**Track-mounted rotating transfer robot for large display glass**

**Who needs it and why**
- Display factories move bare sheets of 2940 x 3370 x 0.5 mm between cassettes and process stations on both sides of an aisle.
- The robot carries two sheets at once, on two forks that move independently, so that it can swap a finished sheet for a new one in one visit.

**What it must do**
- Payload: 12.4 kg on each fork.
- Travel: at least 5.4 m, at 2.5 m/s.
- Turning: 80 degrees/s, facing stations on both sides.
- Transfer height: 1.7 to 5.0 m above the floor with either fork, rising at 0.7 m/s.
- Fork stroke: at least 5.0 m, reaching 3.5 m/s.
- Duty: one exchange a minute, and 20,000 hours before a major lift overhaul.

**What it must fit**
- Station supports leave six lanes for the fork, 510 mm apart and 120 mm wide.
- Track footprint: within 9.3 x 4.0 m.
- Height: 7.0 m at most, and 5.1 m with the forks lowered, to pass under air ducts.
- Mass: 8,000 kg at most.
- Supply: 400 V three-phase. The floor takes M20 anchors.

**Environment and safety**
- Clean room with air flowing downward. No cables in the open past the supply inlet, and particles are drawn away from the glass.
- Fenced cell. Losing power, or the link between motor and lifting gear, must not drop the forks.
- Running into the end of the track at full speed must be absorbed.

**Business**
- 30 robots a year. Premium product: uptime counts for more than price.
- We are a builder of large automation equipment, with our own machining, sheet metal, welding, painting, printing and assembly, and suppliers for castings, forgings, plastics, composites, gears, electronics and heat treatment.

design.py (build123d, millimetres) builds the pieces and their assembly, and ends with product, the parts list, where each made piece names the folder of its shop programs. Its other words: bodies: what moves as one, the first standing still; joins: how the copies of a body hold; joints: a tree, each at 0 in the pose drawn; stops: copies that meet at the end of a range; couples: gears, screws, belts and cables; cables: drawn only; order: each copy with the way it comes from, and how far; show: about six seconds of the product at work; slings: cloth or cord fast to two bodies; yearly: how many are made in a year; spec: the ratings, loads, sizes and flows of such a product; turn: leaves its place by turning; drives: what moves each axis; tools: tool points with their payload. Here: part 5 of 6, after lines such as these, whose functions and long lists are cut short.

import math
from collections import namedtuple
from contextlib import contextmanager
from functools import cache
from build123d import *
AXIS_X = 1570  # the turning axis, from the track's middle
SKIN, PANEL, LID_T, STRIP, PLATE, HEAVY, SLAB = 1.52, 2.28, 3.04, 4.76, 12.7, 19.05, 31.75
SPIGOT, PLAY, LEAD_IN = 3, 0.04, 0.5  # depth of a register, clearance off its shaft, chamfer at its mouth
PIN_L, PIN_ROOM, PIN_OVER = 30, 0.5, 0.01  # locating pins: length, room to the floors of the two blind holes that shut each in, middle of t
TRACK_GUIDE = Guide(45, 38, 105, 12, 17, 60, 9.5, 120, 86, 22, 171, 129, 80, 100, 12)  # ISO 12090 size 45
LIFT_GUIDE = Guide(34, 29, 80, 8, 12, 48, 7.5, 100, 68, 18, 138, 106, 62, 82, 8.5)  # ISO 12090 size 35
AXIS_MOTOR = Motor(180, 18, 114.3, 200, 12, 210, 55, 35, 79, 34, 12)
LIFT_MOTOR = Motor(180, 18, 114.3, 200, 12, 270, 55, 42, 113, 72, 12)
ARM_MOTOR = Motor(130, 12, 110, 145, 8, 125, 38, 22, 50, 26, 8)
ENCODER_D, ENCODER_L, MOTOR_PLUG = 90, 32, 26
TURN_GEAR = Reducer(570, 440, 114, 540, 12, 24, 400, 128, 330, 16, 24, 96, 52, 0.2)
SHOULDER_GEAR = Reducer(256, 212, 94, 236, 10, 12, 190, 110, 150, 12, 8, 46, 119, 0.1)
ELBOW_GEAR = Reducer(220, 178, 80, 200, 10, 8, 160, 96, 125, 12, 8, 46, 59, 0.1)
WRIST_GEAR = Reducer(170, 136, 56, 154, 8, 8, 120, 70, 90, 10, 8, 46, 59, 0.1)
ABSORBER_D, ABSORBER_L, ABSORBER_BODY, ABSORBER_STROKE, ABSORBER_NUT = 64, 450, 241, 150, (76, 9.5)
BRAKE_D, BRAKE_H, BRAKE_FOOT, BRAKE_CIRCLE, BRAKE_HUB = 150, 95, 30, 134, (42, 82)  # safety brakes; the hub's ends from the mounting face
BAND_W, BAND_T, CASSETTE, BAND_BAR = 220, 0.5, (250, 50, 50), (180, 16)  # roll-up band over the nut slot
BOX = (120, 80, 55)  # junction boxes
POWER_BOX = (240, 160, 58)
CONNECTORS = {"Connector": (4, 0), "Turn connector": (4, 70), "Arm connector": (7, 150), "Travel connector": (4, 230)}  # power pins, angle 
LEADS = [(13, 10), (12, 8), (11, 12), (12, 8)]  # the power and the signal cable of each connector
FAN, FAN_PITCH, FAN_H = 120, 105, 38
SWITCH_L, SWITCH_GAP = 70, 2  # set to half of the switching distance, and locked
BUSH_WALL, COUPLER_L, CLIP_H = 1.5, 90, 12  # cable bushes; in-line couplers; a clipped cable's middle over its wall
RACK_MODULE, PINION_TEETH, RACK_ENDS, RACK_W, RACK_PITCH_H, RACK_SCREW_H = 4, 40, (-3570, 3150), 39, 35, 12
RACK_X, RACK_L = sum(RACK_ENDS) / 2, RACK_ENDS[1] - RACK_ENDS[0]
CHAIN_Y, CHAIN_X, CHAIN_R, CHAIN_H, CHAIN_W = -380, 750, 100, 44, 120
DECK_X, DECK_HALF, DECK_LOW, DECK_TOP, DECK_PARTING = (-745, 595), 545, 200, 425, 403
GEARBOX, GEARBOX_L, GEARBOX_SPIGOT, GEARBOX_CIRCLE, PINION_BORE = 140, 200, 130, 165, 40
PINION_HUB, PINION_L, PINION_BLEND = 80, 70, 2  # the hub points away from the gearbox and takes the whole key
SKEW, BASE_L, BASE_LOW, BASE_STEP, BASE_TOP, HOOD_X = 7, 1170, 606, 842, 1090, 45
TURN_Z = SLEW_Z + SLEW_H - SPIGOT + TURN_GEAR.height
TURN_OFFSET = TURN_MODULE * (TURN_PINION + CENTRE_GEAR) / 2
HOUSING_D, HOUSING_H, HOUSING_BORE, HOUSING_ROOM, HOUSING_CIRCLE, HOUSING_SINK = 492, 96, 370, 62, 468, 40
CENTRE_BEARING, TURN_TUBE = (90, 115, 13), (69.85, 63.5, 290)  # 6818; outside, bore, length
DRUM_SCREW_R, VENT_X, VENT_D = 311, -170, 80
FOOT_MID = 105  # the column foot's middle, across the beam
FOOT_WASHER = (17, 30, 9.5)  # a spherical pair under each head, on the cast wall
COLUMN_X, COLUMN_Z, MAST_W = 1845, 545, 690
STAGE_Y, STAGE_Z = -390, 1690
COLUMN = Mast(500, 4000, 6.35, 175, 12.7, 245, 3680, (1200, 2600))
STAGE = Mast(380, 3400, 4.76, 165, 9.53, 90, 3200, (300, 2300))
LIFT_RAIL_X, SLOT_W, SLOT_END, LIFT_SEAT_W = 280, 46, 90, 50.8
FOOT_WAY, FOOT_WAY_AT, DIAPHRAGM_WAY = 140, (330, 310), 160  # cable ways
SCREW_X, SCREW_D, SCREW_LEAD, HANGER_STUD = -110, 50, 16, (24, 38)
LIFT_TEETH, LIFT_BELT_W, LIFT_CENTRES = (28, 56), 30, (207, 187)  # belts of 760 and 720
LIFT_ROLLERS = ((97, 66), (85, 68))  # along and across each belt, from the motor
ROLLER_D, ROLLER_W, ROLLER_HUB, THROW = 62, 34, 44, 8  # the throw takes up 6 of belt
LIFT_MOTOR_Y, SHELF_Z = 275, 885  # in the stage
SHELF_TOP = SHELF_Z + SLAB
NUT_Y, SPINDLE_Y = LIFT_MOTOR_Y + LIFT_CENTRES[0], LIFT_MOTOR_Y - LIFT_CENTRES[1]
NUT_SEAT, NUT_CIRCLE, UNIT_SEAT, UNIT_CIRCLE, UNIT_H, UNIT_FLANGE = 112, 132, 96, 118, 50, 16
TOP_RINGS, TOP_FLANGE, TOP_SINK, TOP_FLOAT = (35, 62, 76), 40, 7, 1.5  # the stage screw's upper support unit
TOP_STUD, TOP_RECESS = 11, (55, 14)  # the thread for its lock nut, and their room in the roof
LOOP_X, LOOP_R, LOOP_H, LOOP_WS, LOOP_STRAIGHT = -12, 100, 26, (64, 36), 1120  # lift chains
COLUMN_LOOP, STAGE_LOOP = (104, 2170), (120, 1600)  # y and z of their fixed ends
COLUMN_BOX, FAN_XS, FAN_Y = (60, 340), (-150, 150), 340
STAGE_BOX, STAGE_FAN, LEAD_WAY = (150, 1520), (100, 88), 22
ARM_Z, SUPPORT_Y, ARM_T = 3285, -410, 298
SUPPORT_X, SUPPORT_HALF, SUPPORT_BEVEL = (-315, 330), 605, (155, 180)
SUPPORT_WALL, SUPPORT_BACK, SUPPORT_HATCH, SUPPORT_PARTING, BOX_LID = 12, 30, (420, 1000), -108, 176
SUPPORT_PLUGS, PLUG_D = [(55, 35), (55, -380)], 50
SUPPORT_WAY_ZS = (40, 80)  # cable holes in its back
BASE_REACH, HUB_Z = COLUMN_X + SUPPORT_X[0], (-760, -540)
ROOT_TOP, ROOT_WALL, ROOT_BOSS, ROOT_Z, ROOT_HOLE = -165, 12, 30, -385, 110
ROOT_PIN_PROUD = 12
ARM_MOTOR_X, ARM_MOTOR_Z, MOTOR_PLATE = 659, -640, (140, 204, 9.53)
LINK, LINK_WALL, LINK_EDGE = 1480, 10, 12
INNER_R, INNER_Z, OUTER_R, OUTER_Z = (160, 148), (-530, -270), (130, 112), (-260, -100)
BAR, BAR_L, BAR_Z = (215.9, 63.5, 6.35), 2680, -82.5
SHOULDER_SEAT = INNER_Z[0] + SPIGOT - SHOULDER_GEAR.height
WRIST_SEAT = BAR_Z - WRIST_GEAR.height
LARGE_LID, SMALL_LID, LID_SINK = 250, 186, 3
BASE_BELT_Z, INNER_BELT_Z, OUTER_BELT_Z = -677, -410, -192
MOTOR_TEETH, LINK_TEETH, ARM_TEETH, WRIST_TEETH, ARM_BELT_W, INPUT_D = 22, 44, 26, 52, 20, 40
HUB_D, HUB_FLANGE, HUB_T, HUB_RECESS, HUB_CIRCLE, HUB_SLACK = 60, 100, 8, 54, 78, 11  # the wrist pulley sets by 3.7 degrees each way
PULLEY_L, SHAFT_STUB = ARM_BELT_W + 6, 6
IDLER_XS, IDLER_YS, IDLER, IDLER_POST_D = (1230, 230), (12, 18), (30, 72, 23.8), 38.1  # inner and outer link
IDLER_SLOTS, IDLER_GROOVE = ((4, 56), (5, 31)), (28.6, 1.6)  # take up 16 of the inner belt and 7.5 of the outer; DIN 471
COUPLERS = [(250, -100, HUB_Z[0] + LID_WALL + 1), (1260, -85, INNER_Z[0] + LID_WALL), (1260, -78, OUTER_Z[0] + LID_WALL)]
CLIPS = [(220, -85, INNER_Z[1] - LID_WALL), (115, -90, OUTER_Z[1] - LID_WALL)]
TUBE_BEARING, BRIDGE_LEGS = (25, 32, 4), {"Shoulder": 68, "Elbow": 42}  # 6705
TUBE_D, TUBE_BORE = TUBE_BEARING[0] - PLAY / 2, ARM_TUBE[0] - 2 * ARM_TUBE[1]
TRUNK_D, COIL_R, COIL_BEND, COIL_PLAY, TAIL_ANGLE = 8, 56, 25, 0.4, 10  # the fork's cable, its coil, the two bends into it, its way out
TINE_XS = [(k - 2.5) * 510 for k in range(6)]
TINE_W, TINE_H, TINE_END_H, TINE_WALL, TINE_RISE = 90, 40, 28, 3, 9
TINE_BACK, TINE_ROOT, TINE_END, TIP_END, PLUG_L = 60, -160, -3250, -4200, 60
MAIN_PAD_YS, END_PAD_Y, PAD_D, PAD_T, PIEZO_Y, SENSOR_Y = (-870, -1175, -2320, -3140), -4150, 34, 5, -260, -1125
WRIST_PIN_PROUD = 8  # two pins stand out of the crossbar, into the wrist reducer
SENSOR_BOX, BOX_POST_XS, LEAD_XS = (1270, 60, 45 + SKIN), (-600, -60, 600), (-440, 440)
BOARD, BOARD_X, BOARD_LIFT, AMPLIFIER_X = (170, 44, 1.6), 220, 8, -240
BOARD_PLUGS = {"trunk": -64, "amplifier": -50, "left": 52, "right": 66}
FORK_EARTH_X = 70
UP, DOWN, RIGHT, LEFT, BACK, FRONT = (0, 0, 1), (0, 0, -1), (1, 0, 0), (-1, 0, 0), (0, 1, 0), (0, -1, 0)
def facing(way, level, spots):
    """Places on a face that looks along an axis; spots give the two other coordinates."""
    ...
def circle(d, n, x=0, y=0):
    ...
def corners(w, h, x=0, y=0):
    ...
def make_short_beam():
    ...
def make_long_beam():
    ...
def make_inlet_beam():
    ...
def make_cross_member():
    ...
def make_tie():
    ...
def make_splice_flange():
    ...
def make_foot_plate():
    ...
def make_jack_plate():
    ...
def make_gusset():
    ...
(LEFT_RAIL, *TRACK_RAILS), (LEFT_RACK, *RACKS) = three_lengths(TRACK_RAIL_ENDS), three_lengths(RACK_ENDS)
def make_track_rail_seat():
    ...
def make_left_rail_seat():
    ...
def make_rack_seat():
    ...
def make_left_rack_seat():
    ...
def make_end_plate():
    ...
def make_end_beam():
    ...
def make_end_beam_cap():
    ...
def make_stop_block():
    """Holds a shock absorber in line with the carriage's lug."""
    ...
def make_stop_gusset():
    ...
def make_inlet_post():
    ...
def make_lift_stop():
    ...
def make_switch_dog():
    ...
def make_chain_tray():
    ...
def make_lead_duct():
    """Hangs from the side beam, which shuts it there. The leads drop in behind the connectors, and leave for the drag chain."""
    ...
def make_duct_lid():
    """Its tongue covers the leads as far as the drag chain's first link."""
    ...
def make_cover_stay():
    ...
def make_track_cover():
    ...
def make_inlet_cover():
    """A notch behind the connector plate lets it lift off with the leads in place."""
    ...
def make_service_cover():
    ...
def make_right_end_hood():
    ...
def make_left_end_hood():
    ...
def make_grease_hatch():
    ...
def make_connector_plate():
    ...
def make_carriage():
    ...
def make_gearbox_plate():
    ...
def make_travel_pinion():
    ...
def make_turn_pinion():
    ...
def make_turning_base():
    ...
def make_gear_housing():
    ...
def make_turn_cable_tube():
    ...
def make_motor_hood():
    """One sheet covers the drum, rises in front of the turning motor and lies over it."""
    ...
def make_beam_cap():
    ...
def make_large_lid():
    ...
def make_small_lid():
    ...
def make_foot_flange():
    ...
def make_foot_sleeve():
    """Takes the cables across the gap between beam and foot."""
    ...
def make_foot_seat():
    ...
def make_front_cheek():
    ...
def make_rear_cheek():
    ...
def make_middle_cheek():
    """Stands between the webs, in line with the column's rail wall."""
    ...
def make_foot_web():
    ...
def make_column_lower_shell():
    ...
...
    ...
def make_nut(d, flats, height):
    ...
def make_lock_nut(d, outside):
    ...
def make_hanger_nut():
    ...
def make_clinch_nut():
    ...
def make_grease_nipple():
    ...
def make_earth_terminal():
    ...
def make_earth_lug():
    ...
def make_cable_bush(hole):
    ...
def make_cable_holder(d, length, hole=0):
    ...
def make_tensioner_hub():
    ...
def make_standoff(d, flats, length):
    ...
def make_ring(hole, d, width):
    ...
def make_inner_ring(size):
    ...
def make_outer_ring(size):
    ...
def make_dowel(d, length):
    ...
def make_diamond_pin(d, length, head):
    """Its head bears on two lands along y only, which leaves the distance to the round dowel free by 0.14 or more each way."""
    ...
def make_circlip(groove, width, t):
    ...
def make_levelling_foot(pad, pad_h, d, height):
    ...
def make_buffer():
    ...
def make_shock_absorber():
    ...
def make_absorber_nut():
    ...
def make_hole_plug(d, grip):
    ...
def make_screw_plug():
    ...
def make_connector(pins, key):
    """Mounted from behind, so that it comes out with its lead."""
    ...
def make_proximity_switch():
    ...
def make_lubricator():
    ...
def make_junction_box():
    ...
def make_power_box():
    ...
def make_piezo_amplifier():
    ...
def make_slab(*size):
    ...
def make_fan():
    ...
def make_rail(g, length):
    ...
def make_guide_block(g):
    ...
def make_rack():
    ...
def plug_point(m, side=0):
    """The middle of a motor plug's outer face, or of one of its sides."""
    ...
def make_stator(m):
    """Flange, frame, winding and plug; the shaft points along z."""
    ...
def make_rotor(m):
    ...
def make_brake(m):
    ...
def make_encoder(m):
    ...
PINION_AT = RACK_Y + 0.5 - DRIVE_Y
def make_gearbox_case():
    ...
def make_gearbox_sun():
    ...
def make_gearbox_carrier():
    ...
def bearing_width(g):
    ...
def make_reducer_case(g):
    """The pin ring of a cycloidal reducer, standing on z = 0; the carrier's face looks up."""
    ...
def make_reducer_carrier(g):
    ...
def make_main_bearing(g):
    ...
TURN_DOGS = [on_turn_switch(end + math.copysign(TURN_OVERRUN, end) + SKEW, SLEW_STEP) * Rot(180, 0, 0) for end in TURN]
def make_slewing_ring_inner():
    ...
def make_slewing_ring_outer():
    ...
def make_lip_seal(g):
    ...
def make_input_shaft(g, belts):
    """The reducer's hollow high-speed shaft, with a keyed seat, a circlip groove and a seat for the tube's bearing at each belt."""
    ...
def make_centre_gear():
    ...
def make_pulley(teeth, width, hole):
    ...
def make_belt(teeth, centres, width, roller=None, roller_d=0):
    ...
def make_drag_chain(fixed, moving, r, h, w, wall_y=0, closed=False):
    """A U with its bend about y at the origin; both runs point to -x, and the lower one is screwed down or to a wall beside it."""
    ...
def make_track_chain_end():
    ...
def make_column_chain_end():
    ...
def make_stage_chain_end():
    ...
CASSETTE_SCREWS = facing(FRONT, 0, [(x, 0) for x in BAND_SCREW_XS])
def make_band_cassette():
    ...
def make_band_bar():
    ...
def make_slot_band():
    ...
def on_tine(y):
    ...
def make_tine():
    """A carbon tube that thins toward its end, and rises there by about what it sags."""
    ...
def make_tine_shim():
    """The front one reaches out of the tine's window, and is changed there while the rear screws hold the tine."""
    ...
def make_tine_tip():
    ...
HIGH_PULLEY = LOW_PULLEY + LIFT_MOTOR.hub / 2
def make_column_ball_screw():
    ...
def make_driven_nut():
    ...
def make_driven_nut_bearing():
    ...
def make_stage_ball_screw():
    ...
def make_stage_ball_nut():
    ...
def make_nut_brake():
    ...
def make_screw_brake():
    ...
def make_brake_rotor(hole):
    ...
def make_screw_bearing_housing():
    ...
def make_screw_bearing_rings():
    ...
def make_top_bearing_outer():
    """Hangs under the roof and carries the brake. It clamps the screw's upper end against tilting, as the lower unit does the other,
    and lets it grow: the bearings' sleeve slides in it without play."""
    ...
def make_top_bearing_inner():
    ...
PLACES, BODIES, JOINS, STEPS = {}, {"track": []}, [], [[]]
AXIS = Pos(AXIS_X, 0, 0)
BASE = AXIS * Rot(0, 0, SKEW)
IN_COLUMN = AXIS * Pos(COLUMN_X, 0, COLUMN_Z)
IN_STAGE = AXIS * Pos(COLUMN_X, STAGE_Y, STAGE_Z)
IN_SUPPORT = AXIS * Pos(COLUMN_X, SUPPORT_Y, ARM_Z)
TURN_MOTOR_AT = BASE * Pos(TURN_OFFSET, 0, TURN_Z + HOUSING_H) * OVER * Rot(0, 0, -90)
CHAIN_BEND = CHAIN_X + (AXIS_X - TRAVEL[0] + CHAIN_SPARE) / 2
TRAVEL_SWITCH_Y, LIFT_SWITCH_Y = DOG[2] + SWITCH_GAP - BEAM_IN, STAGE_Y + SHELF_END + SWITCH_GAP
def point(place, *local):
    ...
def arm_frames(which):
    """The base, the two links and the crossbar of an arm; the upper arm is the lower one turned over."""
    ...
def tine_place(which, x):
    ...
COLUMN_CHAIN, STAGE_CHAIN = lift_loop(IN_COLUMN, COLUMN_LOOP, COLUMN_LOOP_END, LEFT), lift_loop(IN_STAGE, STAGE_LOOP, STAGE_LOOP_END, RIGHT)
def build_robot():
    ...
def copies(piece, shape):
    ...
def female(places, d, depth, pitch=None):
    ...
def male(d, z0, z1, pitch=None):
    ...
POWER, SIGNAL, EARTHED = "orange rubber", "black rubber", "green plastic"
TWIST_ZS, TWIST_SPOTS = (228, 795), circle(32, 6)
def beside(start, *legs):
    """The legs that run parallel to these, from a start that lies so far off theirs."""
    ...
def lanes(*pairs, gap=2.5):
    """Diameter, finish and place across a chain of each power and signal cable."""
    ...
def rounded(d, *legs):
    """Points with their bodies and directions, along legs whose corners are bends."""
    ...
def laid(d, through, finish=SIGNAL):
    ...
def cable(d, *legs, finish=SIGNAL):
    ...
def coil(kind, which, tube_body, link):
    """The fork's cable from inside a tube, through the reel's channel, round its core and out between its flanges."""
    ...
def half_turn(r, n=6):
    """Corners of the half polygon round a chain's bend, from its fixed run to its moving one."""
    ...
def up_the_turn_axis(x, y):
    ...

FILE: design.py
def column_cables():
    (cx, cz), back, (way_y, _), top, level = COLUMN_BOX, COLUMN.wall_y + COLUMN.wall, FOOT_WAY_AT, TWIST_ZS[1], BASE_STEP - COLUMN_Z
    mx, my = (sum(v) / 2 for v in zip(*TWIST_SPOTS[:2]))
    to_motor = [("column", AXIS, [(mx, my, TURN_Z), (mx, my, top)]), ("column", BASE, [(0, 200, top), (TURN_OFFSET, 200, 894)]), ("column", TURN_MOTOR_AT, [plug_point(AXIS_MOTOR)])]
    to_box = [("column", BASE, [(0, 0, TURN_Z), (0, 0, top), (0, -160, top), (420, -160, 820), (900, FOOT_MID + 40, BASE_STEP), (1300, FOOT_MID + 40, BASE_STEP)]),
              ("column", IN_COLUMN, [(-420, way_y, level), (cx - 60, way_y, level), (cx - 60, back + POWER_BOX[2], level)])]
    runs = [cable(d, up_the_turn_axis(x, y), *beside((x - mx, y - my, 0), *to_motor), finish=finish) for (d, finish, _), (x, y) in zip(lanes(LEADS[1]), TWIST_SPOTS)]
    runs += [cable(d, up_the_turn_axis(x, y), *beside((x, y, 0), *to_box), finish=finish) for (d, finish, _), (x, y) in zip(lanes(LEADS[0], LEADS[2]), TWIST_SPOTS[2:])]
    cy, left, under = back + POWER_BOX[2] / 2, cx - POWER_BOX[0] / 2, cz - POWER_BOX[1] / 2
    for k, (x, z) in enumerate(LIFT_SWITCHES):
        start, y = cz + 40 - 20 * k, 290 + 10 * k
        runs.append(cable(4, ("column", IN_COLUMN, [(left, cy, start), (x, cy, start), (x, y, cz + 150), (x, y, z), (x, LIFT_SWITCH_Y + SWITCH_L, z)])))
    for x in FAN_XS:
        runs.append(cable(4, ("column", IN_COLUMN, [(cx + x / 6, cy, under), (cx + x / 6, cy, under - 45), (x, FAN_Y, 150), (x, FAN_Y, HEAVY + FAN_H)])))
    return runs


def down_the_loop(chain, fixed, moving):
    at, fixed_l, moving_l = chain
    return [(fixed, at, [(-fixed_l, 0, -LOOP_R)] + [(u, 0, v) for u, v in half_turn(LOOP_R)]), (moving, at, [(-moving_l, 0, LOOP_R)])]


def lift_cables():
    """From the column's box through its chain: two end in the stage, and two go on through the stage's chain."""
    (cx, cz), lid_y, x = COLUMN_BOX, COLUMN.wall_y + COLUMN.wall + POWER_BOX[2], LOOP_X + 2 * LOOP_R
    over, plug_z, box_y = COLUMN_LOOP[1] + 100, SHELF_TOP - plug_point(LIFT_MOTOR)[2], STAGE.wall_y + STAGE.wall + BOX[2] / 2
    up = [(cx + 80, lid_y, cz), (cx + 80, 320, cz), (cx + 80, 320, 650), (x, 320, 950), (x, 320, over), (x, COLUMN_LOOP[0], over)]
    runs = []
    for k, (d, finish, lane) in enumerate(lanes(LEADS[0], LEADS[2])):
        legs = beside((0, 0, lane), ("column", IN_COLUMN, up), *down_the_loop(COLUMN_CHAIN, "column", "stage"))
        y, z = (260 + 15 * k, plug_z + 40 + 15 * k) if k else (LIFT_MOTOR_Y + 20, plug_z)
        legs.append(("stage", IN_STAGE, [(LOOP_X, COLUMN_LOOP[0] - STAGE_Y + lane, z), (LOOP_X, y, z)]))
        if k == 1:
            legs.append(("stage", IN_STAGE, [(LOOP_X, y, 1330), (STAGE_BOX[0], box_y, 1390), (STAGE_BOX[0], box_y, STAGE_BOX[1] - BOX[0] / 2)]))
        elif k:
            legs += to_the_support(k - 2, y)
        runs.append(cable(d, *legs, finish=finish))
    return runs


def to_the_support(k, y):
    lane, over, z, x = 15 * (k - 0.5), STAGE_LOOP[1] + 170, SUPPORT_WAY_ZS[1 - k], LOOP_X + 2 * LOOP_R
    out, inside, box_z = STAGE_LOOP[0] + STAGE_Y - SUPPORT_Y - lane, SUPPORT_PARTING - 2 * lane, LID_SINK - SUPPORT_HALF + BOX[2] / 2
    up = [(LOOP_X, y - lane, over - 200), (LOOP_X, y - lane, over), (LOOP_X, STAGE_LOOP[0], over)]
    on = [(x, out, -100), (246, out, -20), (246, out, z), (LIFT_RAIL_X, 65, z), (LIFT_RAIL_X, inside, z), (165, inside, z), (165, inside, box_z), (BOX[0] / 2, inside, box_z)]
    return beside((0, lane, 0), ("stage", IN_STAGE, up), *down_the_loop(STAGE_CHAIN, "stage", "support")) + [("support", IN_SUPPORT, on)]


def stage_cables():
    """From the stage's box to the lift motor's brake and encoder, the two safety brakes and the fan."""
    (x, z), y, (fan_x, fan_y) = STAGE_BOX, STAGE.wall_y + STAGE.wall + BOX[2] / 2, STAGE_FAN
    left, low, high, mid = x - BOX[1] / 2, z - BOX[0] / 2, z + BOX[0] / 2, LIFT_MOTOR_Y
    encoder, brake_x, brake_z = SHELF_TOP + LIFT_MOTOR.stator + LIFT_MOTOR.brake + ENCODER_L, SCREW_X + 0.3 * BRAKE_D, SHELF_TOP + 70
    return [cable(d, ("stage", IN_STAGE, spots)) for d, spots in (
        (8, [(left, y, z - 40), (40, y, z - 40), (SCREW_X, mid - 25, z - 40), (SCREW_X, mid - 25, encoder)]),
        (6, [(left, y, z), (40, y, z), (brake_x, y + 30, z), (brake_x, mid + 87, z), (brake_x, mid + 87, brake_z), (brake_x, NUT_Y - 0.4 * BRAKE_D, brake_z)]),
        (6, [(x, y, high), (x, y, high + 60), (x, mid, high + 180), (x, mid, 2400), (SCREW_X, mid, 3200), (SCREW_X, mid, BRAKE_LEAD_Z), (SCREW_X, SPINDLE_Y + BRAKE_D / 2, BRAKE_LEAD_Z)]),
        (4, [(x + 25, y, low), (x + 25, y, low - 40), (fan_x, mid, 1000), (fan_x, mid, FAN_LEAD_Z), (fan_x, fan_y + FAN / 2, FAN_LEAD_Z)]),
    )]


def arm_cables(which):
    base, inner, outer, bar = arm_frames(which)
    side, (w, h, _) = 1 if which == "upper" else -1, BAR
    link1, link2, fork = (f"{which} {part}" for part in ("inner link", "outer link", "fork"))
    leave = lambda x, y: [("support", IN_SUPPORT, [point(BOX_PORT, side * x, 0, -BOX[2]), (side * x, SUPPORT_PARTING, -side * ROOT_Z - 90)]),
                          ("support", base, [(BASE_REACH + 140, y, ROOT_Z), (1300, y, ROOT_Z)])]
    held = lambda spot, lift, *xs: [(spot[0] + x, spot[1], spot[2] + lift) for x in xs]
    near, far = ([held(spot, CLIP_H, end * COUPLER_L / 2, end * (COUPLER_L - 5)) for spot in COUPLERS] for end in (-1, 1))
    into = [held(spot, CLIP_H, COUPLER_L / 2 + 10, COUPLER_L / 2) for spot in COUPLERS]
    through_joint = lambda kind, tube_leg, link_leg: laid(TRUNK_D, rounded(TRUNK_D, tube_leg) + coil(kind, which, tube_leg[0], link_leg[0]) + rounded(TRUNK_D, link_leg))
    plug = plug_point(ARM_MOTOR)
    plug_z, over, on_board = ARM_MOTOR_Z - plug[2], w / 2 + 38, w / 2 + BOARD_LIFT + BOARD[2]
    to_plug = lambda title, z, y=over: [(BOARD_X + BOARD_PLUGS[title], y, z), (BOARD_X + BOARD_PLUGS[title], on_board, z)]
    runs = [
        cable(12, *leave(15, 22), ("support", base, [(900, 0, plug_z), (ARM_MOTOR_X + plug[0], 0, plug_z)]), finish=POWER),
        # The fork's cable runs through all three belts, and parts beside each so that the belt can be changed
        cable(TRUNK_D, *leave(45, -22), ("support", base, [(920, -115, -600), (760, -115, -715), *far[0][::-1]])),
        through_joint("Shoulder", ("support", base, [*near[0], (100, 0, -733), (0, 0, -733), (0, 0, SHOULDER_SEAT)]),
                      (link1, inner, [*held(CLIPS[0], -CLIP_H, -10, 80), *near[1][::-1]])),
        through_joint("Elbow", (link2, outer, [*near[2], *held(CLIPS[1], -CLIP_H, 80, -45), (0, 0, -135), (0, 0, OUTER_BELT_Z)]), (link1, inner, into[1])),
        through_joint("Wrist", (fork, bar, [*to_plug("trunk", h / 2 + 4)[::-1], (0, over, h / 2 + 4), (0, 0, h / 2 + 4), (0, 0, 0)]), (link2, outer, into[2])),
        # Its earth core leaves the jacket at the board's plug
        cable(3, (fork, bar, [*to_plug("trunk", h / 2 - 2, over - 12)[::-1], (30, over - 12, h / 2), (30, w / 2 + 2.2, h / 2), (FORK_EARTH_X - 17, w / 2 + 2.2, h / 2)]), finish=EARTHED),
        cable(4, (fork, bar, [(AMPLIFIER_X + 58, w / 2 + 18, h / 2 - 16), (100, w / 2 + 18, h / 2 - 16), (130, over - 12, h / 2 - 6), *to_plug("amplifier", h / 2 - 6, over - 12)])),
    ]

    def lead(x, y, high, lane):
        """From under a part on the tine, through the tine and behind the roots into the sensor box."""
        at, behind, back_x = tine_place(which, x), TINE_BACK + 16 + 5 * lane, LEAD_XS[x > 0] + 3.2 * (lane - 1.5)
        inside = [point(at * on_tine(y))] + [point(at, 0, v, high) for v in (y, behind)]
        return inside + [(back_x, behind, inside[-1][2]), (back_x, over, inside[-1][2])]

    for k, x in enumerate(TINE_XS):
        z, end_x = h / 2 - 10 - 3.2 * (k % 3), AMPLIFIER_X - 40 + 16 * k
        runs.append(cable(3, (fork, bar, lead(x, PIEZO_Y, TINE_H / 2 + 1.7, k % 3) + [(LEAD_XS[x > 0] * 0.85, over, z), (end_x, over, z), (end_x, w / 2 + 26, z)])))
        if abs(x) == TINE_XS[3]:
            z, title = h / 2 + 2, "right" if x > 0 else "left"
            runs.append(cable(3, (fork, bar, lead(x, SENSOR_Y, TINE_H / 2 - 1.7, 3) + [(LEAD_XS[x > 0] * 0.85, over, z + 16), (BOARD_X + 60 + math.copysign(50, x), over, z + 16), *to_plug(title, z)])))
    return runs


build_robot()

if __name__ == "__main__":
    assembly = Compound(children=[
        *copies("Cross member", make_cross_member()),  # Cross member
        *copies("Tie", make_tie()),  # Tie
        *copies("Short beam", make_short_beam()),  # Short beam
        *copies("Inlet beam", make_inlet_beam()),  # Inlet beam
        *copies("Splice flange", make_splice_flange()),  # Splice flange
        *copies("Dowel 12x24", make_dowel(12, 24)),  # Dowel 12x24
        *copies("Screw M16x60", make_cap_screw(16, 60)),  # Screw M16x60
        *copies("Nut M16", make_nut(16, 24, 14.8)),  # Nut M16
        *copies("Foot plate", make_foot_plate()),  # Foot plate
        *copies("Jack plate", make_jack_plate()),  # Jack plate
        *copies("Gusset", make_gusset()),  # Gusset
        *copies("Left rail seat", make_left_rail_seat()),  # Left rail seat
        *copies("Track rail seat", make_track_rail_seat()),  # Track rail seat
        *copies("Stop block", make_stop_block()),  # Stop block
        *copies("Stop gusset", make_stop_gusset()),  # Stop gusset
        *copies("Cover stay", make_cover_stay()),  # Cover stay
        *copies("Long beam", make_long_beam()),  # Long beam
        *copies("Left rack seat", make_left_rack_seat()),  # Left rack seat
        *copies("Rack seat", make_rack_seat()),  # Rack seat
        *copies("Inlet post", make_inlet_post()),  # Inlet post
        *copies("Switch dog", make_switch_dog()),  # Switch dog
        *copies("Chain tray", make_chain_tray()),  # Chain tray
        *copies("End plate", make_end_plate()),  # End plate
        *copies("End beam", make_end_beam()),  # End beam
        *copies("End beam cap", make_end_beam_cap()),  # End beam cap
        *copies("Screw M16x25", make_cap_screw(16, 25)),  # Screw M16x25
        *copies("Outrigger foot", make_levelling_foot(60, 28, 16, 200)),  # Outrigger foot
        *copies("Lead duct", make_lead_duct()),  # Lead duct
        *copies("Levelling foot", make_levelling_foot(70, 10, 20, 95)),  # Levelling foot
        *copies("Nut M20", make_nut(20, 30, 18)),  # Nut M20
        *copies("Track rail", make_rail(TRACK_GUIDE, TRACK_RAILS[0][1])),  # Track rail
        *copies("Screw M12x35", make_cap_screw(12, 35)),  # Screw M12x35
        *copies("Track block", make_guide_block(TRACK_GUIDE)),  # Track block
        *copies("Left track rail", make_rail(TRACK_GUIDE, LEFT_RAIL[1])),  # Left track rail
        *copies("Rack", make_rack()),  # Rack
        *copies("Screw M8x40", make_cap_screw(8, 40)),  # Screw M8x40
        *copies("Shock absorber", make_shock_absorber()),  # Shock absorber
        *copies("Absorber nut", make_absorber_nut()),  # Absorber nut
        *copies("Earth terminal", make_earth_terminal()),  # Earth terminal
        *copies("Screw M8x16", make_cap_screw(8, 16)),  # Screw M8x16
        *copies("Track chain", make_drag_chain(CHAIN_BEND - CHAIN_X, CHAIN_BEND - AXIS_X - DECK_X[1], CHAIN_R, CHAIN_H, CHAIN_W, closed=True)),  # Track chain
        *copies("Duct lid", make_duct_lid()),  # Duct lid
        *copies("Screw M6x14", make_cap_screw(6, 14)),  # Screw M6x14
        *copies("Nut M6", make_nut(6, 10, 5.2)),  # Nut M6
        *copies("Carriage", make_carriage()),  # Carriage
        *copies("Turning base", make_turning_base()),  # Turning base
        *copies("Dowel 12x30", make_dowel(12, 30)),  # Dowel 12x30
        *copies("Diamond pin 12x30", make_diamond_pin(12, PIN_L, ROOT_PIN_PROUD + 1)),  # Diamond pin 12x30
        *copies("Turn reducer case", make_reducer_case(TURN_GEAR)),  # Turn reducer case
        *copies("Turn reducer carrier", make_reducer_carrier(TURN_GEAR)),  # Turn reducer carrier
        *copies("Turn reducer input", make_centre_gear()),  # Turn reducer input
        *copies("Turn reducer seal", make_lip_seal(TURN_GEAR)),  # Turn reducer seal
        *copies("Slewing ring inner", make_slewing_ring_inner()),  # Slewing ring inner
        *copies("Slewing ring outer", make_slewing_ring_outer()),  # Slewing ring outer
        *copies("Screw M12x200", make_cap_screw(12, 200)),  # Screw M12x200
        *copies("Screw M8x12", make_cap_screw(8, 12)),  # Screw M8x12
        *copies("Screw M16x130", make_cap_screw(16, 130)),  # Screw M16x130
        *copies("Gearbox plate", make_gearbox_plate()),  # Gearbox plate
        *copies("Gearbox sun", make_gearbox_sun()),  # Gearbox sun
        *copies("Gearbox carrier", make_gearbox_carrier()),  # Gearbox carrier
        *copies("Gearbox case", make_gearbox_case()),  # Gearbox case
        *copies("Screw M12x45", make_cap_screw(12, 45)),  # Screw M12x45
        *copies("Axis motor stator", make_stator(AXIS_MOTOR)),  # Axis motor stator
        *copies("Axis motor brake", make_brake(AXIS_MOTOR)),  # Axis motor brake
        *copies("Axis motor encoder", make_encoder(AXIS_MOTOR)),  # Axis motor encoder
        *copies("Axis motor rotor", make_rotor(AXIS_MOTOR)),  # Axis motor rotor
        *copies("Travel pinion", make_travel_pinion()),  # Travel pinion
        *copies("Shaft washer", make_shaft_washer()),  # Shaft washer
        *copies("Screw M12x25", make_cap_screw(12, 25)),  # Screw M12x25
        *copies("Screw M12x30", make_cap_screw(12, 30)),  # Screw M12x30
        *copies("Lubricator", make_lubricator()),  # Lubricator
        *copies("Proximity switch", make_proximity_switch()),  # Proximity switch
        *copies("Switch nut", make_nut(12, 18, 6)),  # Switch nut
        *copies("Power box", make_power_box()),  # Power box
        *copies("Screw M5x12", make_cap_screw(5, 12)),  # Screw M5x12
        *copies("Track chain end", make_track_chain_end()),  # Track chain end
        *copies("Screw plug", make_screw_plug()),  # Screw plug
        *copies("Screw M12x110", make_cap_screw(12, 110)),  # Screw M12x110
        *copies("Gear housing", make_gear_housing()),  # Gear housing
        *copies("Centre bearing inner", make_inner_ring(CENTRE_BEARING)),  # Centre bearing inner
        *copies("Centre bearing outer", make_outer_ring(CENTRE_BEARING)),  # Centre bearing outer
        *copies("Turn cable tube", make_turn_cable_tube()),  # Turn cable tube
        *copies("Turn tube bush", make_cable_bush(TURN_TUBE[1])),  # Turn tube bush
        *copies("Grease nipple", make_grease_nipple()),  # Grease nipple
        *copies("Screw M8x70", make_cap_screw(8, 70)),  # Screw M8x70
        *copies("Turn pinion", make_turn_pinion()),  # Turn pinion
        *copies("Column lower wall", make_column_lower_wall()),  # Column lower wall
        *copies("Column upper wall", make_column_upper_wall()),  # Column upper wall
        *copies("Column rail seat", make_column_rail_seat()),  # Column rail seat
        *copies("Column rib", make_column_rib()),  # Column rib
        *copies("Foot diaphragm", make_foot_diaphragm()),  # Foot diaphragm

        *copies("Column middle shell", make_column_middle_shell()),  # Column middle shell
        *copies("Column upper shell", make_column_upper_shell()),  # Column upper shell
        *copies("Column lower shell", make_column_lower_shell()),  # Column lower shell
        *copies("Column floor", make_column_floor()),  # Column floor
        *copies("Lift stop", make_lift_stop()),  # Lift stop
        *copies("Middle cheek", make_middle_cheek()),  # Middle cheek
        *copies("Front cheek", make_front_cheek()),  # Front cheek
        *copies("Rear cheek", make_rear_cheek()),  # Rear cheek
        *copies("Foot web", make_foot_web()),  # Foot web
        *copies("Foot flange", make_foot_flange()),  # Foot flange
        *copies("Foot seat", make_foot_seat()),  # Foot seat
        *copies("Foot sleeve", make_foot_sleeve()),  # Foot sleeve
        *copies("Column rail", make_rail(LIFT_GUIDE, COLUMN.rail_l)),  # Column rail
        *copies("Screw M8x30", make_cap_screw(8, 30)),  # Screw M8x30
        *copies("Buffer", make_buffer()),  # Buffer
        *copies("Screw steady", make_screw_steady()),  # Screw steady
        *copies("Screw M8x25", make_cap_screw(8, 25)),  # Screw M8x25
        *copies("Fan", make_fan()),  # Fan
        *copies("Screw M4x45", make_cap_screw(4, 45)),  # Screw M4x45
        *copies("Column chain", make_drag_chain(*COLUMN_CHAIN[1:], LOOP_R, LOOP_H, LOOP_WS[0], COLUMN_LOOP[0] - COLUMN.wall_y)),  # Column chain
        *copies("Set screw M8x25", make_stud(8, 25)),  # Set screw M8x25
        *copies("Cover post", make_cover_post()),  # Cover post
        *copies("Column lower front", make_column_lower_front()),  # Column lower front
        *copies("Band cassette", make_band_cassette()),  # Band cassette
        *copies("Button screw M5x12", make_button_screw(5, 12)),  # Button screw M5x12
        *copies("Column narrow front", make_column_narrow_front()),  # Column narrow front
        *copies("Column wide front", make_column_wide_front()),  # Column wide front
        *copies("Spherical washer", make_ring(*FOOT_WASHER)),  # Spherical washer
        *copies("Screw M16x90", make_cap_screw(16, 90)),  # Screw M16x90
        *copies("Stage lower wall", make_stage_lower_wall()),  # Stage lower wall
        *copies("Stage upper wall", make_stage_upper_wall()),  # Stage upper wall
        *copies("Stage rail seat", make_stage_rail_seat()),  # Stage rail seat
        *copies("Stage rib", make_stage_rib()),  # Stage rib
        *copies("Drive shelf", make_drive_shelf()),  # Drive shelf
        *copies("Pad web", make_pad_web()),  # Pad web
        *copies("Stage middle shell", make_stage_middle_shell()),  # Stage middle shell
        *copies("Stage upper shell", make_stage_upper_shell()),  # Stage upper shell
        *copies("Stage lower shell", make_stage_lower_shell()),  # Stage lower shell
        *copies("Gap frame", make_gap_frame()),  # Gap frame
        *copies("Riser pad", make_riser_pad()),  # Riser pad
        *copies("Stage floor", make_stage_floor()),  # Stage floor
        *copies("Stage rail", make_rail(LIFT_GUIDE, STAGE.rail_l)),  # Stage rail
        *copies("Junction box", make_junction_box()),  # Junction box
        *copies("Stage chain", make_drag_chain(*STAGE_CHAIN[1:], LOOP_R, LOOP_H, LOOP_WS[1], STAGE.wall_y - STAGE_LOOP[0])),  # Stage chain
        *copies("Lift motor stator", make_stator(LIFT_MOTOR)),  # Lift motor stator
        *copies("Lift motor brake", make_brake(LIFT_MOTOR)),  # Lift motor brake
        *copies("Lift motor encoder", make_encoder(LIFT_MOTOR)),  # Lift motor encoder
        *copies("Lift motor rotor", make_rotor(LIFT_MOTOR)),  # Lift motor rotor
        *copies("Lift motor pulley", make_pulley(LIFT_TEETH[0], LIFT_BELT_W, LIFT_MOTOR.shaft)),  # Lift motor pulley
        *copies("Stage ball nut", make_stage_ball_nut()),  # Stage ball nut
        *copies("Stage ball screw", make_stage_ball_screw()),  # Stage ball screw
        *copies("Screw bearing housing", make_screw_bearing_housing()),  # Screw bearing housing
        *copies("Screw bearing rings", make_screw_bearing_rings()),  # Screw bearing rings
        *copies("Lock nut", make_lock_nut(40, 53)),  # Lock nut
        *copies("Screw M10x40", make_cap_screw(10, 40)),  # Screw M10x40
        *copies("Stage screw pulley", make_pulley(LIFT_TEETH[1], LIFT_BELT_W, 30)),  # Stage screw pulley
        *copies("Driven nut", make_driven_nut()),  # Driven nut
        *copies("Column ball screw", make_column_ball_screw()),  # Column ball screw
        *copies("Driven nut bearing", make_driven_nut_bearing()),  # Driven nut bearing
        *copies("Driven nut pulley", make_pulley(LIFT_TEETH[1], LIFT_BELT_W, 80)),  # Driven nut pulley
        *copies("Circlip 80", make_circlip(76.5, 7.4, 2.5)),  # Circlip 80
        *copies("Nut brake", make_nut_brake()),  # Nut brake
        *copies("Nut brake rotor", make_brake_rotor(80)),  # Nut brake rotor
        *copies("Screw M6x45", make_cap_screw(6, 45)),  # Screw M6x45
        *copies("Column chain end", make_column_chain_end()),  # Column chain end
        *copies("Stage belt", make_belt(LIFT_TEETH, LIFT_CENTRES[1], LIFT_BELT_W, LIFT_ROLLERS[1], ROLLER_D)),  # Stage belt
        *copies("Column belt", make_belt(LIFT_TEETH, LIFT_CENTRES[0], LIFT_BELT_W, LIFT_ROLLERS[0], ROLLER_D)),  # Column belt
        *copies("Tensioner hub", make_tensioner_hub()),  # Tensioner hub
        *copies("Tensioner roller", make_ring(ROLLER_D - 16, ROLLER_D, ROLLER_W)),  # Tensioner roller
        *copies("Screw M10x60", make_cap_screw(10, 60)),  # Screw M10x60
        *copies("Roller spacer", make_roller_spacer()),  # Roller spacer
        *copies("Screw M10x80", make_cap_screw(10, 80)),  # Screw M10x80
        *copies("Screw M10x100", make_cap_screw(10, 100)),  # Screw M10x100
        *copies("Band bar", make_band_bar()),  # Band bar
        *copies("Motor hatch", make_motor_hatch()),  # Motor hatch
        *copies("Button screw M5x10", make_button_screw(5, 10)),  # Button screw M5x10
        *copies("Riser", make_riser()),  # Riser
        *copies("Screw M12x100", make_cap_screw(12, 100)),  # Screw M12x100
        *copies("Lift block", make_guide_block(LIFT_GUIDE)),  # Lift block
        *copies("Screw M8x35", make_cap_screw(8, 35)),  # Screw M8x35
        *copies("Slot band", make_slot_band()),  # Slot band
        *copies("Column roof", make_column_roof()),  # Column roof
        *copies("Roof rib", make_roof_rib()),  # Roof rib
        *copies("Slot cap", make_slot_cap()),  # Slot cap
        *copies("Button screw M10x35", make_button_screw(10, 35)),  # Button screw M10x35
        *copies("Hanger washer", make_ring(25, 72, 5)),  # Hanger washer
        *copies("Hanger nut", make_hanger_nut()),  # Hanger nut
        *copies("Arm support", make_arm_support()),  # Arm support
        *copies("Lead sleeve", make_lead_sleeve()),  # Lead sleeve
        *copies("Arm base", make_arm_base()),  # Arm base
        *copies("Cable coupler", make_cable_holder(17, COUPLER_L)),  # Cable coupler
        *copies("Support hatch", make_support_hatch()),  # Support hatch
        *copies("Box lid", make_box_lid()),  # Box lid
        *copies("Nut M5", make_nut(5, 8, 4.7)),  # Nut M5
        *copies("Support plug", make_hole_plug(PLUG_D, SUPPORT_WALL)),  # Support plug
        *copies("Nut yoke", make_nut_yoke()),  # Nut yoke
        *copies("Chain hanger", make_chain_hanger()),  # Chain hanger
        *copies("Button screw M6x12", make_button_screw(6, 12)),  # Button screw M6x12
        *copies("Stage chain end", make_stage_chain_end()),  # Stage chain end
        *copies("Screw M6x16", make_cap_screw(6, 16)),  # Screw M6x16
        *copies("Screw M10x50", make_cap_screw(10, 50)),  # Screw M10x50
        *copies("Screw brake", make_screw_brake()),  # Screw brake
        *copies("Screw brake rotor", make_brake_rotor(42)),  # Screw brake rotor
        *copies("Top bearing inner", make_top_bearing_inner()),  # Top bearing inner
        *copies("Top bearing outer", make_top_bearing_outer()),  # Top bearing outer
        *copies("Top lock nut", make_lock_nut(TOP_RINGS[0], 48)),  # Top lock nut
        *copies("Stage front", make_stage_front()),  # Stage front
        *copies("Front tube", make_front_tube()),  # Front tube
        *copies("Stage roof", make_stage_roof()),  # Stage roof
        *copies("Button screw M6x30", make_button_screw(6, 30)),  # Button screw M6x30
        *copies("Slot end", make_slot_end()),  # Slot end
        *copies("Shoulder reducer case", make_reducer_case(SHOULDER_GEAR)),  # Shoulder reducer case
        *copies("Shoulder reducer carrier", make_reducer_carrier(SHOULDER_GEAR)),  # Shoulder reducer carrier
        *copies("Shoulder reducer input", make_input_shaft(SHOULDER_GEAR, [z - SHOULDER_SEAT for z in (BASE_BELT_Z, INNER_BELT_Z)])),  # Shoulder reducer input
        *copies("Shoulder reducer seal", make_lip_seal(SHOULDER_GEAR)),  # Shoulder reducer seal
        *copies("Shoulder reducer bearing", make_main_bearing(SHOULDER_GEAR)),  # Shoulder reducer bearing
        *copies("Screw M10x110", make_cap_screw(10, 110)),  # Screw M10x110
        *copies("Link pulley", make_pulley(LINK_TEETH, ARM_BELT_W, INPUT_D)),  # Link pulley
        *copies("Circlip 40", make_circlip(37.5, 4.4, 1.75)),  # Circlip 40
        *copies("Motor plate", make_motor_plate()),  # Motor plate
        *copies("Arm motor stator", make_stator(ARM_MOTOR)),  # Arm motor stator
        *copies("Arm motor brake", make_brake(ARM_MOTOR)),  # Arm motor brake
        *copies("Arm motor encoder", make_encoder(ARM_MOTOR)),  # Arm motor encoder
        *copies("Arm motor rotor", make_rotor(ARM_MOTOR)),  # Arm motor rotor
        *copies("Screw M8x20", make_cap_screw(8, 20)),  # Screw M8x20
        *copies("Arm motor pulley", make_pulley(MOTOR_TEETH, ARM_BELT_W, ARM_MOTOR.shaft)),  # Arm motor pulley
        *copies("Washer M8", make_ring(9, 28, 3)),  # Washer M8
        *copies("Base belt", make_belt((LINK_TEETH, MOTOR_TEETH), ARM_MOTOR_X, ARM_BELT_W)),  # Base belt
        *copies("Inner link", make_inner_link()),  # Inner link
        *copies("Cable clip", make_cable_holder(12, 14, 8.2)),  # Cable clip
        *copies("Screw M12x40", make_cap_screw(12, 40)),  # Screw M12x40
        *copies("Outer link", make_outer_link()),  # Outer link
        *copies("Elbow reducer case", make_reducer_case(ELBOW_GEAR)),  # Elbow reducer case
        *copies("Elbow reducer carrier", make_reducer_carrier(ELBOW_GEAR)),  # Elbow reducer carrier
        *copies("Elbow reducer input", make_input_shaft(ELBOW_GEAR, [OUTER_Z[0] + SPIGOT - z for z in (OUTER_BELT_Z, INNER_BELT_Z)])),  # Elbow reducer input
        *copies("Elbow reducer seal", make_lip_seal(ELBOW_GEAR)),  # Elbow reducer seal
        *copies("Elbow reducer bearing", make_main_bearing(ELBOW_GEAR)),  # Elbow reducer bearing
        *copies("Inner belt", make_belt((LINK_TEETH, LINK_TEETH), LINK, ARM_BELT_W, (IDLER_XS[0], IDLER_YS[0]), IDLER[1])),  # Inner belt
        *copies("Arm pulley", make_pulley(ARM_TEETH, ARM_BELT_W, INPUT_D)),  # Arm pulley
        *copies("Wrist reducer case", make_reducer_case(WRIST_GEAR)),  # Wrist reducer case
        *copies("Wrist reducer carrier", make_reducer_carrier(WRIST_GEAR)),  # Wrist reducer carrier
        *copies("Wrist reducer input", make_input_shaft(WRIST_GEAR, [OUTER_BELT_Z - WRIST_SEAT])),  # Wrist reducer input
        *copies("Wrist reducer seal", make_lip_seal(WRIST_GEAR)),  # Wrist reducer seal
        *copies("Wrist reducer bearing", make_main_bearing(WRIST_GEAR)),  # Wrist reducer bearing
        *copies("Wrist hub", make_wrist_hub()),  # Wrist hub
        *copies("Wrist pulley", make_pulley(WRIST_TEETH, ARM_BELT_W, HUB_D)),  # Wrist pulley
        *copies("Washer M6", make_ring(6.4, 18, 1.6)),  # Washer M6
        *copies("Screw M6x25", make_cap_screw(6, 25)),  # Screw M6x25
        *copies("Outer belt", make_belt((ARM_TEETH, WRIST_TEETH), LINK, ARM_BELT_W, (IDLER_XS[1], IDLER_YS[1]), IDLER[1])),  # Outer belt
        *copies("Inner idler lid", make_inner_idler_lid()),  # Inner idler lid
        *copies("Inner idler post", make_inner_idler_post()),  # Inner idler post
        *copies("Button screw M10x20", make_button_screw(10, 20)),  # Button screw M10x20
        *copies("Roller inner", make_inner_ring(IDLER)),  # Roller inner
        *copies("Roller outer", make_outer_ring(IDLER)),  # Roller outer
        *copies("Circlip 30", make_circlip(IDLER_GROOVE[0], 3.5, 1.5)),  # Circlip 30
        *copies("Outer idler lid", make_outer_idler_lid()),  # Outer idler lid
        *copies("Outer idler post", make_outer_idler_post()),  # Outer idler post
        *copies("Tube bearing outer", make_outer_ring(TUBE_BEARING)),  # Tube bearing outer
        *copies("Tube bearing inner", make_inner_ring(TUBE_BEARING)),  # Tube bearing inner
        *copies("Shoulder bridge", make_shoulder_bridge()),  # Shoulder bridge
        *copies("Shoulder tube", make_shoulder_tube()),  # Shoulder tube
        *copies("Arm tube bush", make_cable_bush(TUBE_BORE)),  # Arm tube bush
        *copies("Cable reel", make_cable_reel()),  # Cable reel
        *copies("Elbow bridge", make_elbow_bridge()),  # Elbow bridge
        *copies("Elbow tube", make_elbow_tube()),  # Elbow tube
        *copies("Large lid", make_large_lid()),  # Large lid
        *copies("Beam cap", make_beam_cap()),  # Beam cap
        *copies("Small lid", make_small_lid()),  # Small lid
        *copies("Dowel 8x30", make_dowel(8, 30)),  # Dowel 8x30
        *copies("Diamond pin 8x30", make_diamond_pin(8, PIN_L, WRIST_PIN_PROUD + 2)),  # Diamond pin 8x30
        *copies("Upper crossbar", make_upper_crossbar()),  # Upper crossbar
        *copies("Wrist bracket", make_wrist_bracket()),  # Wrist bracket
        *copies("Wrist tube", make_wrist_tube()),  # Wrist tube
        *copies("Tine shim", make_tine_shim()),  # Tine shim
        *copies("Tine", make_tine()),  # Tine
        *copies("Tine insert", make_tine_insert()),  # Tine insert
        *copies("Tip adapter", make_tip_adapter()),  # Tip adapter
        *copies("Tine tip", make_tine_tip()),  # Tine tip
        *copies("Pad", make_pad()),  # Pad
        *copies("Pad film", make_pad_film()),  # Pad film
        *copies("Piezo sheet", make_slab(57, 85, 0.6)),  # Piezo sheet
        *copies("Glass sensor", make_slab(14, 30, 4)),  # Glass sensor
        *copies("Tine clamp", make_tine_clamp()),  # Tine clamp
        *copies("Button screw M8x55", make_button_screw(8, 55)),  # Button screw M8x55
        *copies("Crossbar cap", make_crossbar_cap()),  # Crossbar cap
        *copies("Board standoff", make_standoff(3, 5.5, BOARD_LIFT)),  # Board standoff
        *copies("Sensor board", make_sensor_board()),  # Sensor board
        *copies("Screw M3x6", make_cap_screw(3, 6)),  # Screw M3x6
        *copies("Piezo amplifier", make_piezo_amplifier()),  # Piezo amplifier
        *copies("Earth lug", make_earth_lug()),  # Earth lug
        *copies("Box standoff", make_standoff(5, 8, SENSOR_BOX[2] - SKIN)),  # Box standoff
        *copies("Sensor box", make_sensor_box()),  # Sensor box
        *copies("Wrist reel", make_wrist_reel()),  # Wrist reel
        *copies("Lower crossbar", make_lower_crossbar()),  # Lower crossbar
        *copies("Column hatch", make_column_hatch()),  # Column hatch
        *copies("Motor hood", make_motor_hood()),  # Motor hood
        *copies("Cover plug", make_hole_plug(VENT_D, PANEL)),  # Cover plug
        *copies("Connector plate", make_connector_plate()),  # Connector plate
        *copies("Connector", make_connector(*CONNECTORS["Connector"])),  # Connector
        *copies("Turn connector", make_connector(*CONNECTORS["Turn connector"])),  # Turn connector
        *copies("Arm connector", make_connector(*CONNECTORS["Arm connector"])),  # Arm connector
        *copies("Travel connector", make_connector(*CONNECTORS["Travel connector"])),  # Travel connector
        *copies("Connector nut", make_nut(40, 46, 5)),  # Connector nut
        *copies("Inlet cover", make_inlet_cover()),  # Inlet cover
        *copies("Service cover", make_service_cover()),  # Service cover
        *copies("Clinch nut", make_clinch_nut()),  # Clinch nut
        *copies("Grease hatch", make_grease_hatch()),  # Grease hatch
        *copies("Track cover", make_track_cover()),  # Track cover
        *copies("Left end hood", make_left_end_hood()),  # Left end hood
        *copies("Right end hood", make_right_end_hood()),  # Right end hood
    ])

# ---- The product

GREY, DARK, BLACK, OLIVE, LIGHT = "#8c8780 paint", "#5f5a55 paint", "black paint", "#77776a paint", "#b9b9b2 paint"
STEEL, STAINLESS, ALLOY, SHEET_ALLOY, CAST_ALLOY = "mild steel S235", "stainless steel 304", "aluminium 6061-T6", "aluminium 5052-H32", "aluminium A356"
STRONG_STEEL = "structural steel S355"
MADE = [
    (STEEL, OLIVE, "Short beam, Long beam, Inlet beam, Inlet post, Track rail seat, Left rail seat, Rack seat, Left rack seat"),
    (STEEL, OLIVE, "Cover stay, Stop block, Stop gusset, Switch dog, Chain tray, End plate, Lead duct, Duct lid"),
    (STEEL, BLACK, "Tie, Splice flange, End beam, End beam cap"),
    (STRONG_STEEL, BLACK, "Cross member, Foot plate"),
    (STRONG_STEEL, GREY, "Column roof"),
    (STRONG_STEEL, "zinc steel", "Nut yoke"),
    (STEEL, LIGHT, "Gusset"),
    (STAINLESS, "stainless steel", "Track cover, Inlet cover, Service cover, Left end hood, Right end hood, Grease hatch, Column hatch, Motor hatch, Support hatch"),
    (STAINLESS, "stainless steel", "Stage front, Front tube, Slot end, Shoulder bridge, Elbow bridge, Shoulder tube, Elbow tube, Wrist tube"),
    ("ductile iron", DARK, "Carriage"),  # EN-GJS-500-7
    ("cast iron", DARK, "Turning base"),  # EN-GJL-250
    ("alloy steel 42CrMo4", "blackened steel", "Travel pinion, Turn pinion"),
    (STEEL, "zinc steel", "Gearbox plate, Chain hanger, Shaft washer, Motor plate, Cover post, Screw steady, Roller spacer"),
    (STEEL, GREY, "Foot flange, Foot seat, Front cheek, Middle cheek, Rear cheek, Foot web, Foot diaphragm, Lift stop, Drive shelf, Riser pad"),
    (STEEL, GREY, "Column lower shell, Column middle shell, Column upper shell, Column lower wall, Column upper wall, Column rib, Column floor, Column rail seat"),
    (STEEL, GREY, "Stage lower shell, Stage middle shell, Stage upper shell, Stage lower wall, Stage upper wall, Stage rib, Stage floor, Stage rail seat"),
    (SHEET_ALLOY, LIGHT, "Column lower front, Column narrow front, Column wide front, Slot cap, Connector plate"),
    (SHEET_ALLOY, GREY, "Motor hood, Beam cap, Large lid, Small lid, Box lid, Inner idler lid, Outer idler lid"),
    (SHEET_ALLOY, DARK, "Sensor box"),
    (CAST_ALLOY, GREY, "Arm support, Arm base, Inner link, Outer link"),
    (ALLOY, GREY, "Stage roof, Upper crossbar, Lower crossbar, Crossbar cap"),
    (ALLOY, "aluminium", "Gear housing, Turn cable tube, Wrist bracket, Tine insert, Tine clamp, Tip adapter, Lead sleeve"),
    ("aluminium 7075-T6", "black anodised aluminium", "Riser"),
    ("steel C45", "blackened steel", "Inner idler post, Outer idler post, Wrist hub"),
    ("silicone", "light grey rubber", "Pad"),
    ("FR4", "green", "Sensor board"),
    (STEEL, OLIVE, "Jack plate"),
    ("PA12", "white plastic", "Cable reel, Wrist reel"),
    (STEEL, GREY, "Pad web, Roof rib, Foot sleeve, Gap frame"),
]
PIECES = {piece: {"folder": piece.lower().replace(" ", "_"), "material": material, "finish": finish} for material, finish, names in MADE for piece in names.split(", ")}


def buy(title, finish="steel", material="steel", **parts):
    """The pieces of one bought unit: each with its grams, or with its grams and threads."""
    for piece, entry in parts.items():
        grams, threads = entry if isinstance(entry, tuple) else (entry, [])
        PIECES[piece.replace("_", " ")] = {"bought": title, "finish": finish, "material": material, "grams": grams, "threads": threads}


# Cap screws are of class 12.9 and button screws of 10.9; those on shafts, rollers and forks are set with threadlocker
for piece in PLACES:
    kind, _, size = piece.rpartition(" ")
    if standard := {"Screw": "ISO4762", "Button screw": "ISO7380", "Set screw": "ISO4026", "Nut": "ISO4032", "Dowel": "ISO2338"}.get(kind if size[-1].isdigit() else ""):
        PIECES[piece] = {"bought": f"{standard} {size}"}
PIECES["Nut M20"]["finish"] = "blackened steel"
PIECES |= {"Switch nut": {"bought": "ISO4035 M12x1"}, "Hanger nut": {"bought": "ISO7040 M24"}, "Clinch nut": {"bought": "CLINCH M5"}}

for kind, m, kg, rating, brake in (("Axis motor", AXIS_MOTOR, 28, "5.5 kW 35 N m, 88 peak", 72), ("Lift motor", LIFT_MOTOR, 36, "7.5 kW 48 N m, 119 peak", 48),
                                   ("Arm motor", ARM_MOTOR, 11, "1.8 kW 11.5 N m, 29 peak", 10)):
    title = f"AC servo motor 400 V {rating}, 1500 rpm rated and 3000 at most, flange {m.square}, with 24 V brake of {brake} N m and absolute encoder"
    buy(title, BLACK, **{f"{kind} stator": 560 * kg, f"{kind} brake": 160 * kg, f"{kind} encoder": 20 * kg})
    buy(title, **{f"{kind} rotor": (260 * kg, female([Pos(0, 0, m.shaft_l)], m.end_screw, 2.3 * m.end_screw))})
for kind, g, kg, rating in (("Turn", TURN_GEAR, 150, "8800 N m"), ("Shoulder", SHOULDER_GEAR, 36, "1900 N m, moment 6.5 kN m"),
                            ("Elbow", ELBOW_GEAR, 22, "1080 N m, moment 2.9 kN m"), ("Wrist", WRIST_GEAR, 9, "400 N m, moment 1.1 kN m")):
    title = f"hollow cycloidal reducer {g.d} x {g.height}, {g.ratio}:1, {rating}, " + ("component set with lip seal" if g is TURN_GEAR else "with main bearings and lip seal")
    on_case = female(facing(DOWN, 0, circle(HOUSING_CIRCLE, 6)), 8, 20) if g is TURN_GEAR else []
    on_carrier = female(facing(UP, g.height, circle(g.circle, g.n)), g.screw, 2 * g.screw)
    buy(title, **{f"{kind} reducer case": (340 * kg, on_case), f"{kind} reducer carrier": (520 * kg, on_carrier), f"{kind} reducer input": 60 * kg})
    if bearing_width(g):
        buy(title, **{f"{kind} reducer bearing": 38 * kg})
    buy(title, "black rubber", "rubber NBR", **{f"{kind} reducer seal": 2 * kg})
# The turning base tilts its ring with 36 kN m at rest, and with 77 when travel and turn both give their peak
buy("sealed cross-roller slewing ring bearing 290 x 570 x 89, 450 kN, static moment 200 kN m, drilled to order",
    Slewing_ring_inner=62000, Slewing_ring_outer=(39000, female(TURN_DOGS, 8, 14)))
buy("planetary gearbox 140, 10:1, 450 N m, 3 arcmin", Gearbox_sun=1000, Gearbox_carrier=(6500, female([Pos(0, 0, PINION_AT + PINION_L)], 12, 28)),
    Gearbox_case=(12000, female(facing(UP, 0, circle(GEARBOX_CIRCLE, 4)), 12, 30) + female(facing(DOWN, -GEARBOX_L, circle(AXIS_MOTOR.circle, 4)), 12, 20)))
buy(f"ground rack module {RACK_MODULE}, 39 x 39, hardened, drilled to order, butted to {RACK_L}", "blackened steel", Rack=65000)  # three lengths as one; they butt where their seats do
buy("driven-nut ball screw 50 x 16, right hand, 3100 long, 90 kN, with lubrication unit", Column_ball_screw=(43000, male(HANGER_STUD[0], COLUMN.height, COLUMN.height + HANGER_STUD[1], 3)), Driven_nut=5200, Driven_nut_bearing=3450)
buy("ball screw and nut 50 x 16, left hand, 2560 long, 75 kN, with lubrication unit", Stage_ball_nut=(3000, female(facing(UP, 0, NUT_SCREWS), 10, UNIT_FLANGE)),
    Stage_ball_screw=(35000, male(40, SHELF_TOP - 41, SHELF_TOP + 3, 1.5) + female(facing(DOWN, HIGH_PULLEY, [(0, 0)]), 12, 28)
                      + male(TOP_RINGS[0], STAGE.height - HEAVY - 3, STAGE.height - HEAVY + TOP_STUD, 1.5)))
buy("spring-applied safety brake 150, 24 V 45 W, 60 N m, bore 80, with ring encoder", Nut_brake=5600, Nut_brake_rotor=1100)
buy("spring-applied safety brake 150, 24 V 45 W, 32 N m, bore 42, with ring encoder",
    Screw_brake=(7400, female(facing(DOWN, 0, TOP_BRAKE_SCREWS), 6, 14)), Screw_brake_rotor=2200)
buy(f"roll-up cover {BAND_W} wide, spring cassette, draws out 2200", "aluminium", "aluminium",
    Band_cassette=(900, female(CASSETTE_SCREWS, 5, 10)), Band_bar=(115, female(CASSETTE_SCREWS, 5, 10)))
buy(f"roll-up cover {BAND_W} wide, spring cassette, draws out 2200", "#b9b9b2 plastic", "polyester cloth", Slot_band=280)
buy("flanged support unit with paired angular-contact bearings, bore 40", Screw_bearing_housing=2300, Screw_bearing_rings=1100)
buy("lock nut KMK 8, M40 x 1.5, with locking screw", Lock_nut=(85, female([Pos(0, 0, 9)], 40, 9, 1.5)))
buy("flanged support unit with paired angular-contact bearings, back to back and preloaded, bore 35, 76 long, sliding sleeve, drilled to order",
    Top_bearing_inner=1600, Top_bearing_outer=(5200, female(facing(UP, 0, BRAKE_SCREWS), 6, 14)))
buy("lock nut KMK 7, M35 x 1.5, with locking screw", Top_lock_nut=(60, female([Pos(0, 0, 9)], TOP_RINGS[0], 9, 1.5)))
buy("ball bearing 6705-2RS, 25 x 32 x 4", Tube_bearing_inner=3.5, Tube_bearing_outer=3.6)
buy("ball bearing 6818-2RS, 90 x 115 x 13", Centre_bearing_inner=130, Centre_bearing_outer=150)
buy("track roller LR5206, sealed double-row ball bearing 30 x 72 x 23.8", Roller_inner=170, Roller_outer=330)
buy("eccentric tension roller 62 x 34, throw 8, sealed ball bearing", Tensioner_hub=330, Tensioner_roller=260)
buy(f"profile rail 45, {TRACK_RAILS[0][1]:g} long", Track_rail=25000)
buy(f"profile rail 45, {LEFT_RAIL[1]:g} long", Left_track_rail=28200)
buy(f"profile rail 35 for rollers, holes {LIFT_GUIDE.pitch} apart, {COLUMN.rail_l} long", Column_rail=23000)
buy(f"profile rail 35 for rollers, holes {LIFT_GUIDE.pitch} apart, {STAGE.rail_l} long", Stage_rail=20000)
buy("profile rail carriage 45, long flanged, rollers, with wipers, 116 kN", Track_block=(4100, female(facing(UP, TRACK_GUIDE.height, corners(TRACK_GUIDE.along, TRACK_GUIDE.across)), 12, TRACK_GUIDE.flange)))
buy("profile rail carriage 35, long flanged, rollers, screwed from below, with long-term lubrication units, 71 kN", Lift_block=2200)
buy("timing pulley HTD 8M, 28 teeth, 30 mm belt, bore 42, keyway", Lift_motor_pulley=620)
buy("timing pulley HTD 8M, 56 teeth, 30 mm belt, bore 30, keyway", Stage_screw_pulley=4000)
buy("timing pulley HTD 8M, 56 teeth, 30 mm belt, bore 80, keyway", Driven_nut_pulley=2800)
buy("timing pulley HTD 8M, 22 teeth, 20 mm belt, bore 22, keyway", Arm_motor_pulley=380)
buy("timing pulley HTD 8M, 44 teeth, 20 mm belt, bore 40, keyway", "aluminium", "aluminium", Link_pulley=560)
buy("timing pulley HTD 8M, 26 teeth, 20 mm belt, bore 40, keyway", Arm_pulley=370)
buy("timing pulley HTD 8M, 52 teeth, 20 mm belt, bore 60, four M6", "aluminium", "aluminium", Wrist_pulley=(710, female(facing(DOWN, -PULLEY_L / 2, HUB_SCREWS), 6, PULLEY_L)))
for piece, width, length in (("Column belt", 30, 760), ("Stage belt", 30, 720), ("Base belt", 20, 1584), ("Inner belt", 20, 3328), ("Outer belt", 20, 3280)):
    buy(f"timing belt round-tooth 8 mm, {width} wide, endless, {length} long", "black rubber", "rubber", **{piece: round(0.0048 * width * length)})
buy("drag chain 44 x 120, fully closed, radius 100, low dust", "black plastic", "PA6", Track_chain=7000)
buy("drag chain 26 x 64, radius 100, low dust", "black plastic", "PA6", Column_chain=1300)
buy("drag chain 26 x 36, radius 100, low dust", "black plastic", "PA6", Stage_chain=900)
for piece, size, grams in (("Track chain end", "44 x 120", 410), ("Column chain end", "26 x 64", 195), ("Stage chain end", "26 x 36", 140)):
    buy(f"steel end bracket for drag chain {size}", "zinc steel", **{piece: grams})
buy(f"hydraulic safety shock absorber M64 x 2, stroke {ABSORBER_STROKE}, 18 kJ", "blackened steel", Shock_absorber=(5100, male(ABSORBER_D, -ABSORBER_L, ABSORBER_BODY - ABSORBER_L, 2)))
buy("slotted ring nut M64 x 2", "blackened steel", Absorber_nut=(95, female([Pos(0, 0, ABSORBER_NUT[1])], ABSORBER_D, ABSORBER_NUT[1], 2)))

buy("levelling screw M20 with pad 70, 30 kN", "blackened steel", Levelling_foot=(520, male(20, 10, 95)))
buy("levelling foot M16 x 170, base 60", "grey steel", Outrigger_foot=(650, male(16, 28, 200)))
buy("polyurethane buffer 75 x 75, stud M12", "black rubber", Buffer=(480, male(12, 0, -18)))  # pad and steel stud as one
buy("hole plug 50", "black plastic", "PA6", Support_plug=9)
buy("hole plug 80", "black plastic", "PA6", Cover_plug=18)
buy("screw plug M20 with collar", Screw_plug=(95, male(20, 0, -18)))
for piece, (pins, key) in CONNECTORS.items():  # without their signal pins
    buy(f"hybrid panel connector M40, {pins} power pins 630 V {70 if pins == 4 else 30} A, 24 signal pins, key at {key} degrees", "dark grey steel", "brass", **{piece: (260, male(40, 0, 17, 1.5))})
buy("panel nut M40 x 1.5", material="brass", Connector_nut=(30, female([Pos(0, 0, 5)], 40, 5, 1.5)))
buy("inductive proximity switch M12, 24 V, 4 mm", Proximity_switch=(45, male(12, 0, -SWITCH_L, 1)))
buy("automatic lubricator 60 ml with felt, M12", "white plastic", "PA6", Lubricator=(160, male(12, 0, -14)))
buy("junction box 120 x 80 x 55 with keyed sockets, 630 V 40 A", "light grey plastic", "PC", Junction_box=450)
buy("junction box 240 x 160 x 58 with keyed sockets, 630 V 70 A", "light grey plastic", "PC", Power_box=1600)
buy("axial fan 120 x 120 x 38 with filter, 24 V 30 W, 380 m3/h", "black plastic", "PBT-GF30", Fan=380)
buy("self-sensing piezo amplifier, 6 channels, 24 V 12 W, output 200 V", "black anodised aluminium", "aluminium", Piezo_amplifier=180)
buy("piezo patch 85 x 57, 200 V", "#b08a4a plastic", "ceramic", Piezo_sheet=14)
buy("dry-adhesive disc 30 x 0.3, mushroom pillars, antistatic", "light grey rubber", "silicone", Pad_film=0.2)
buy("flat reflective glass sensor, 24 V 15 mA", "black plastic", "PBT-GF30", Glass_sensor=6)
buy("tapered high-modulus carbon-fibre fork tube 90 x 40 x 3, 3310 long", "#5c5650 plastic", "carbon fibre", Tine=3640)
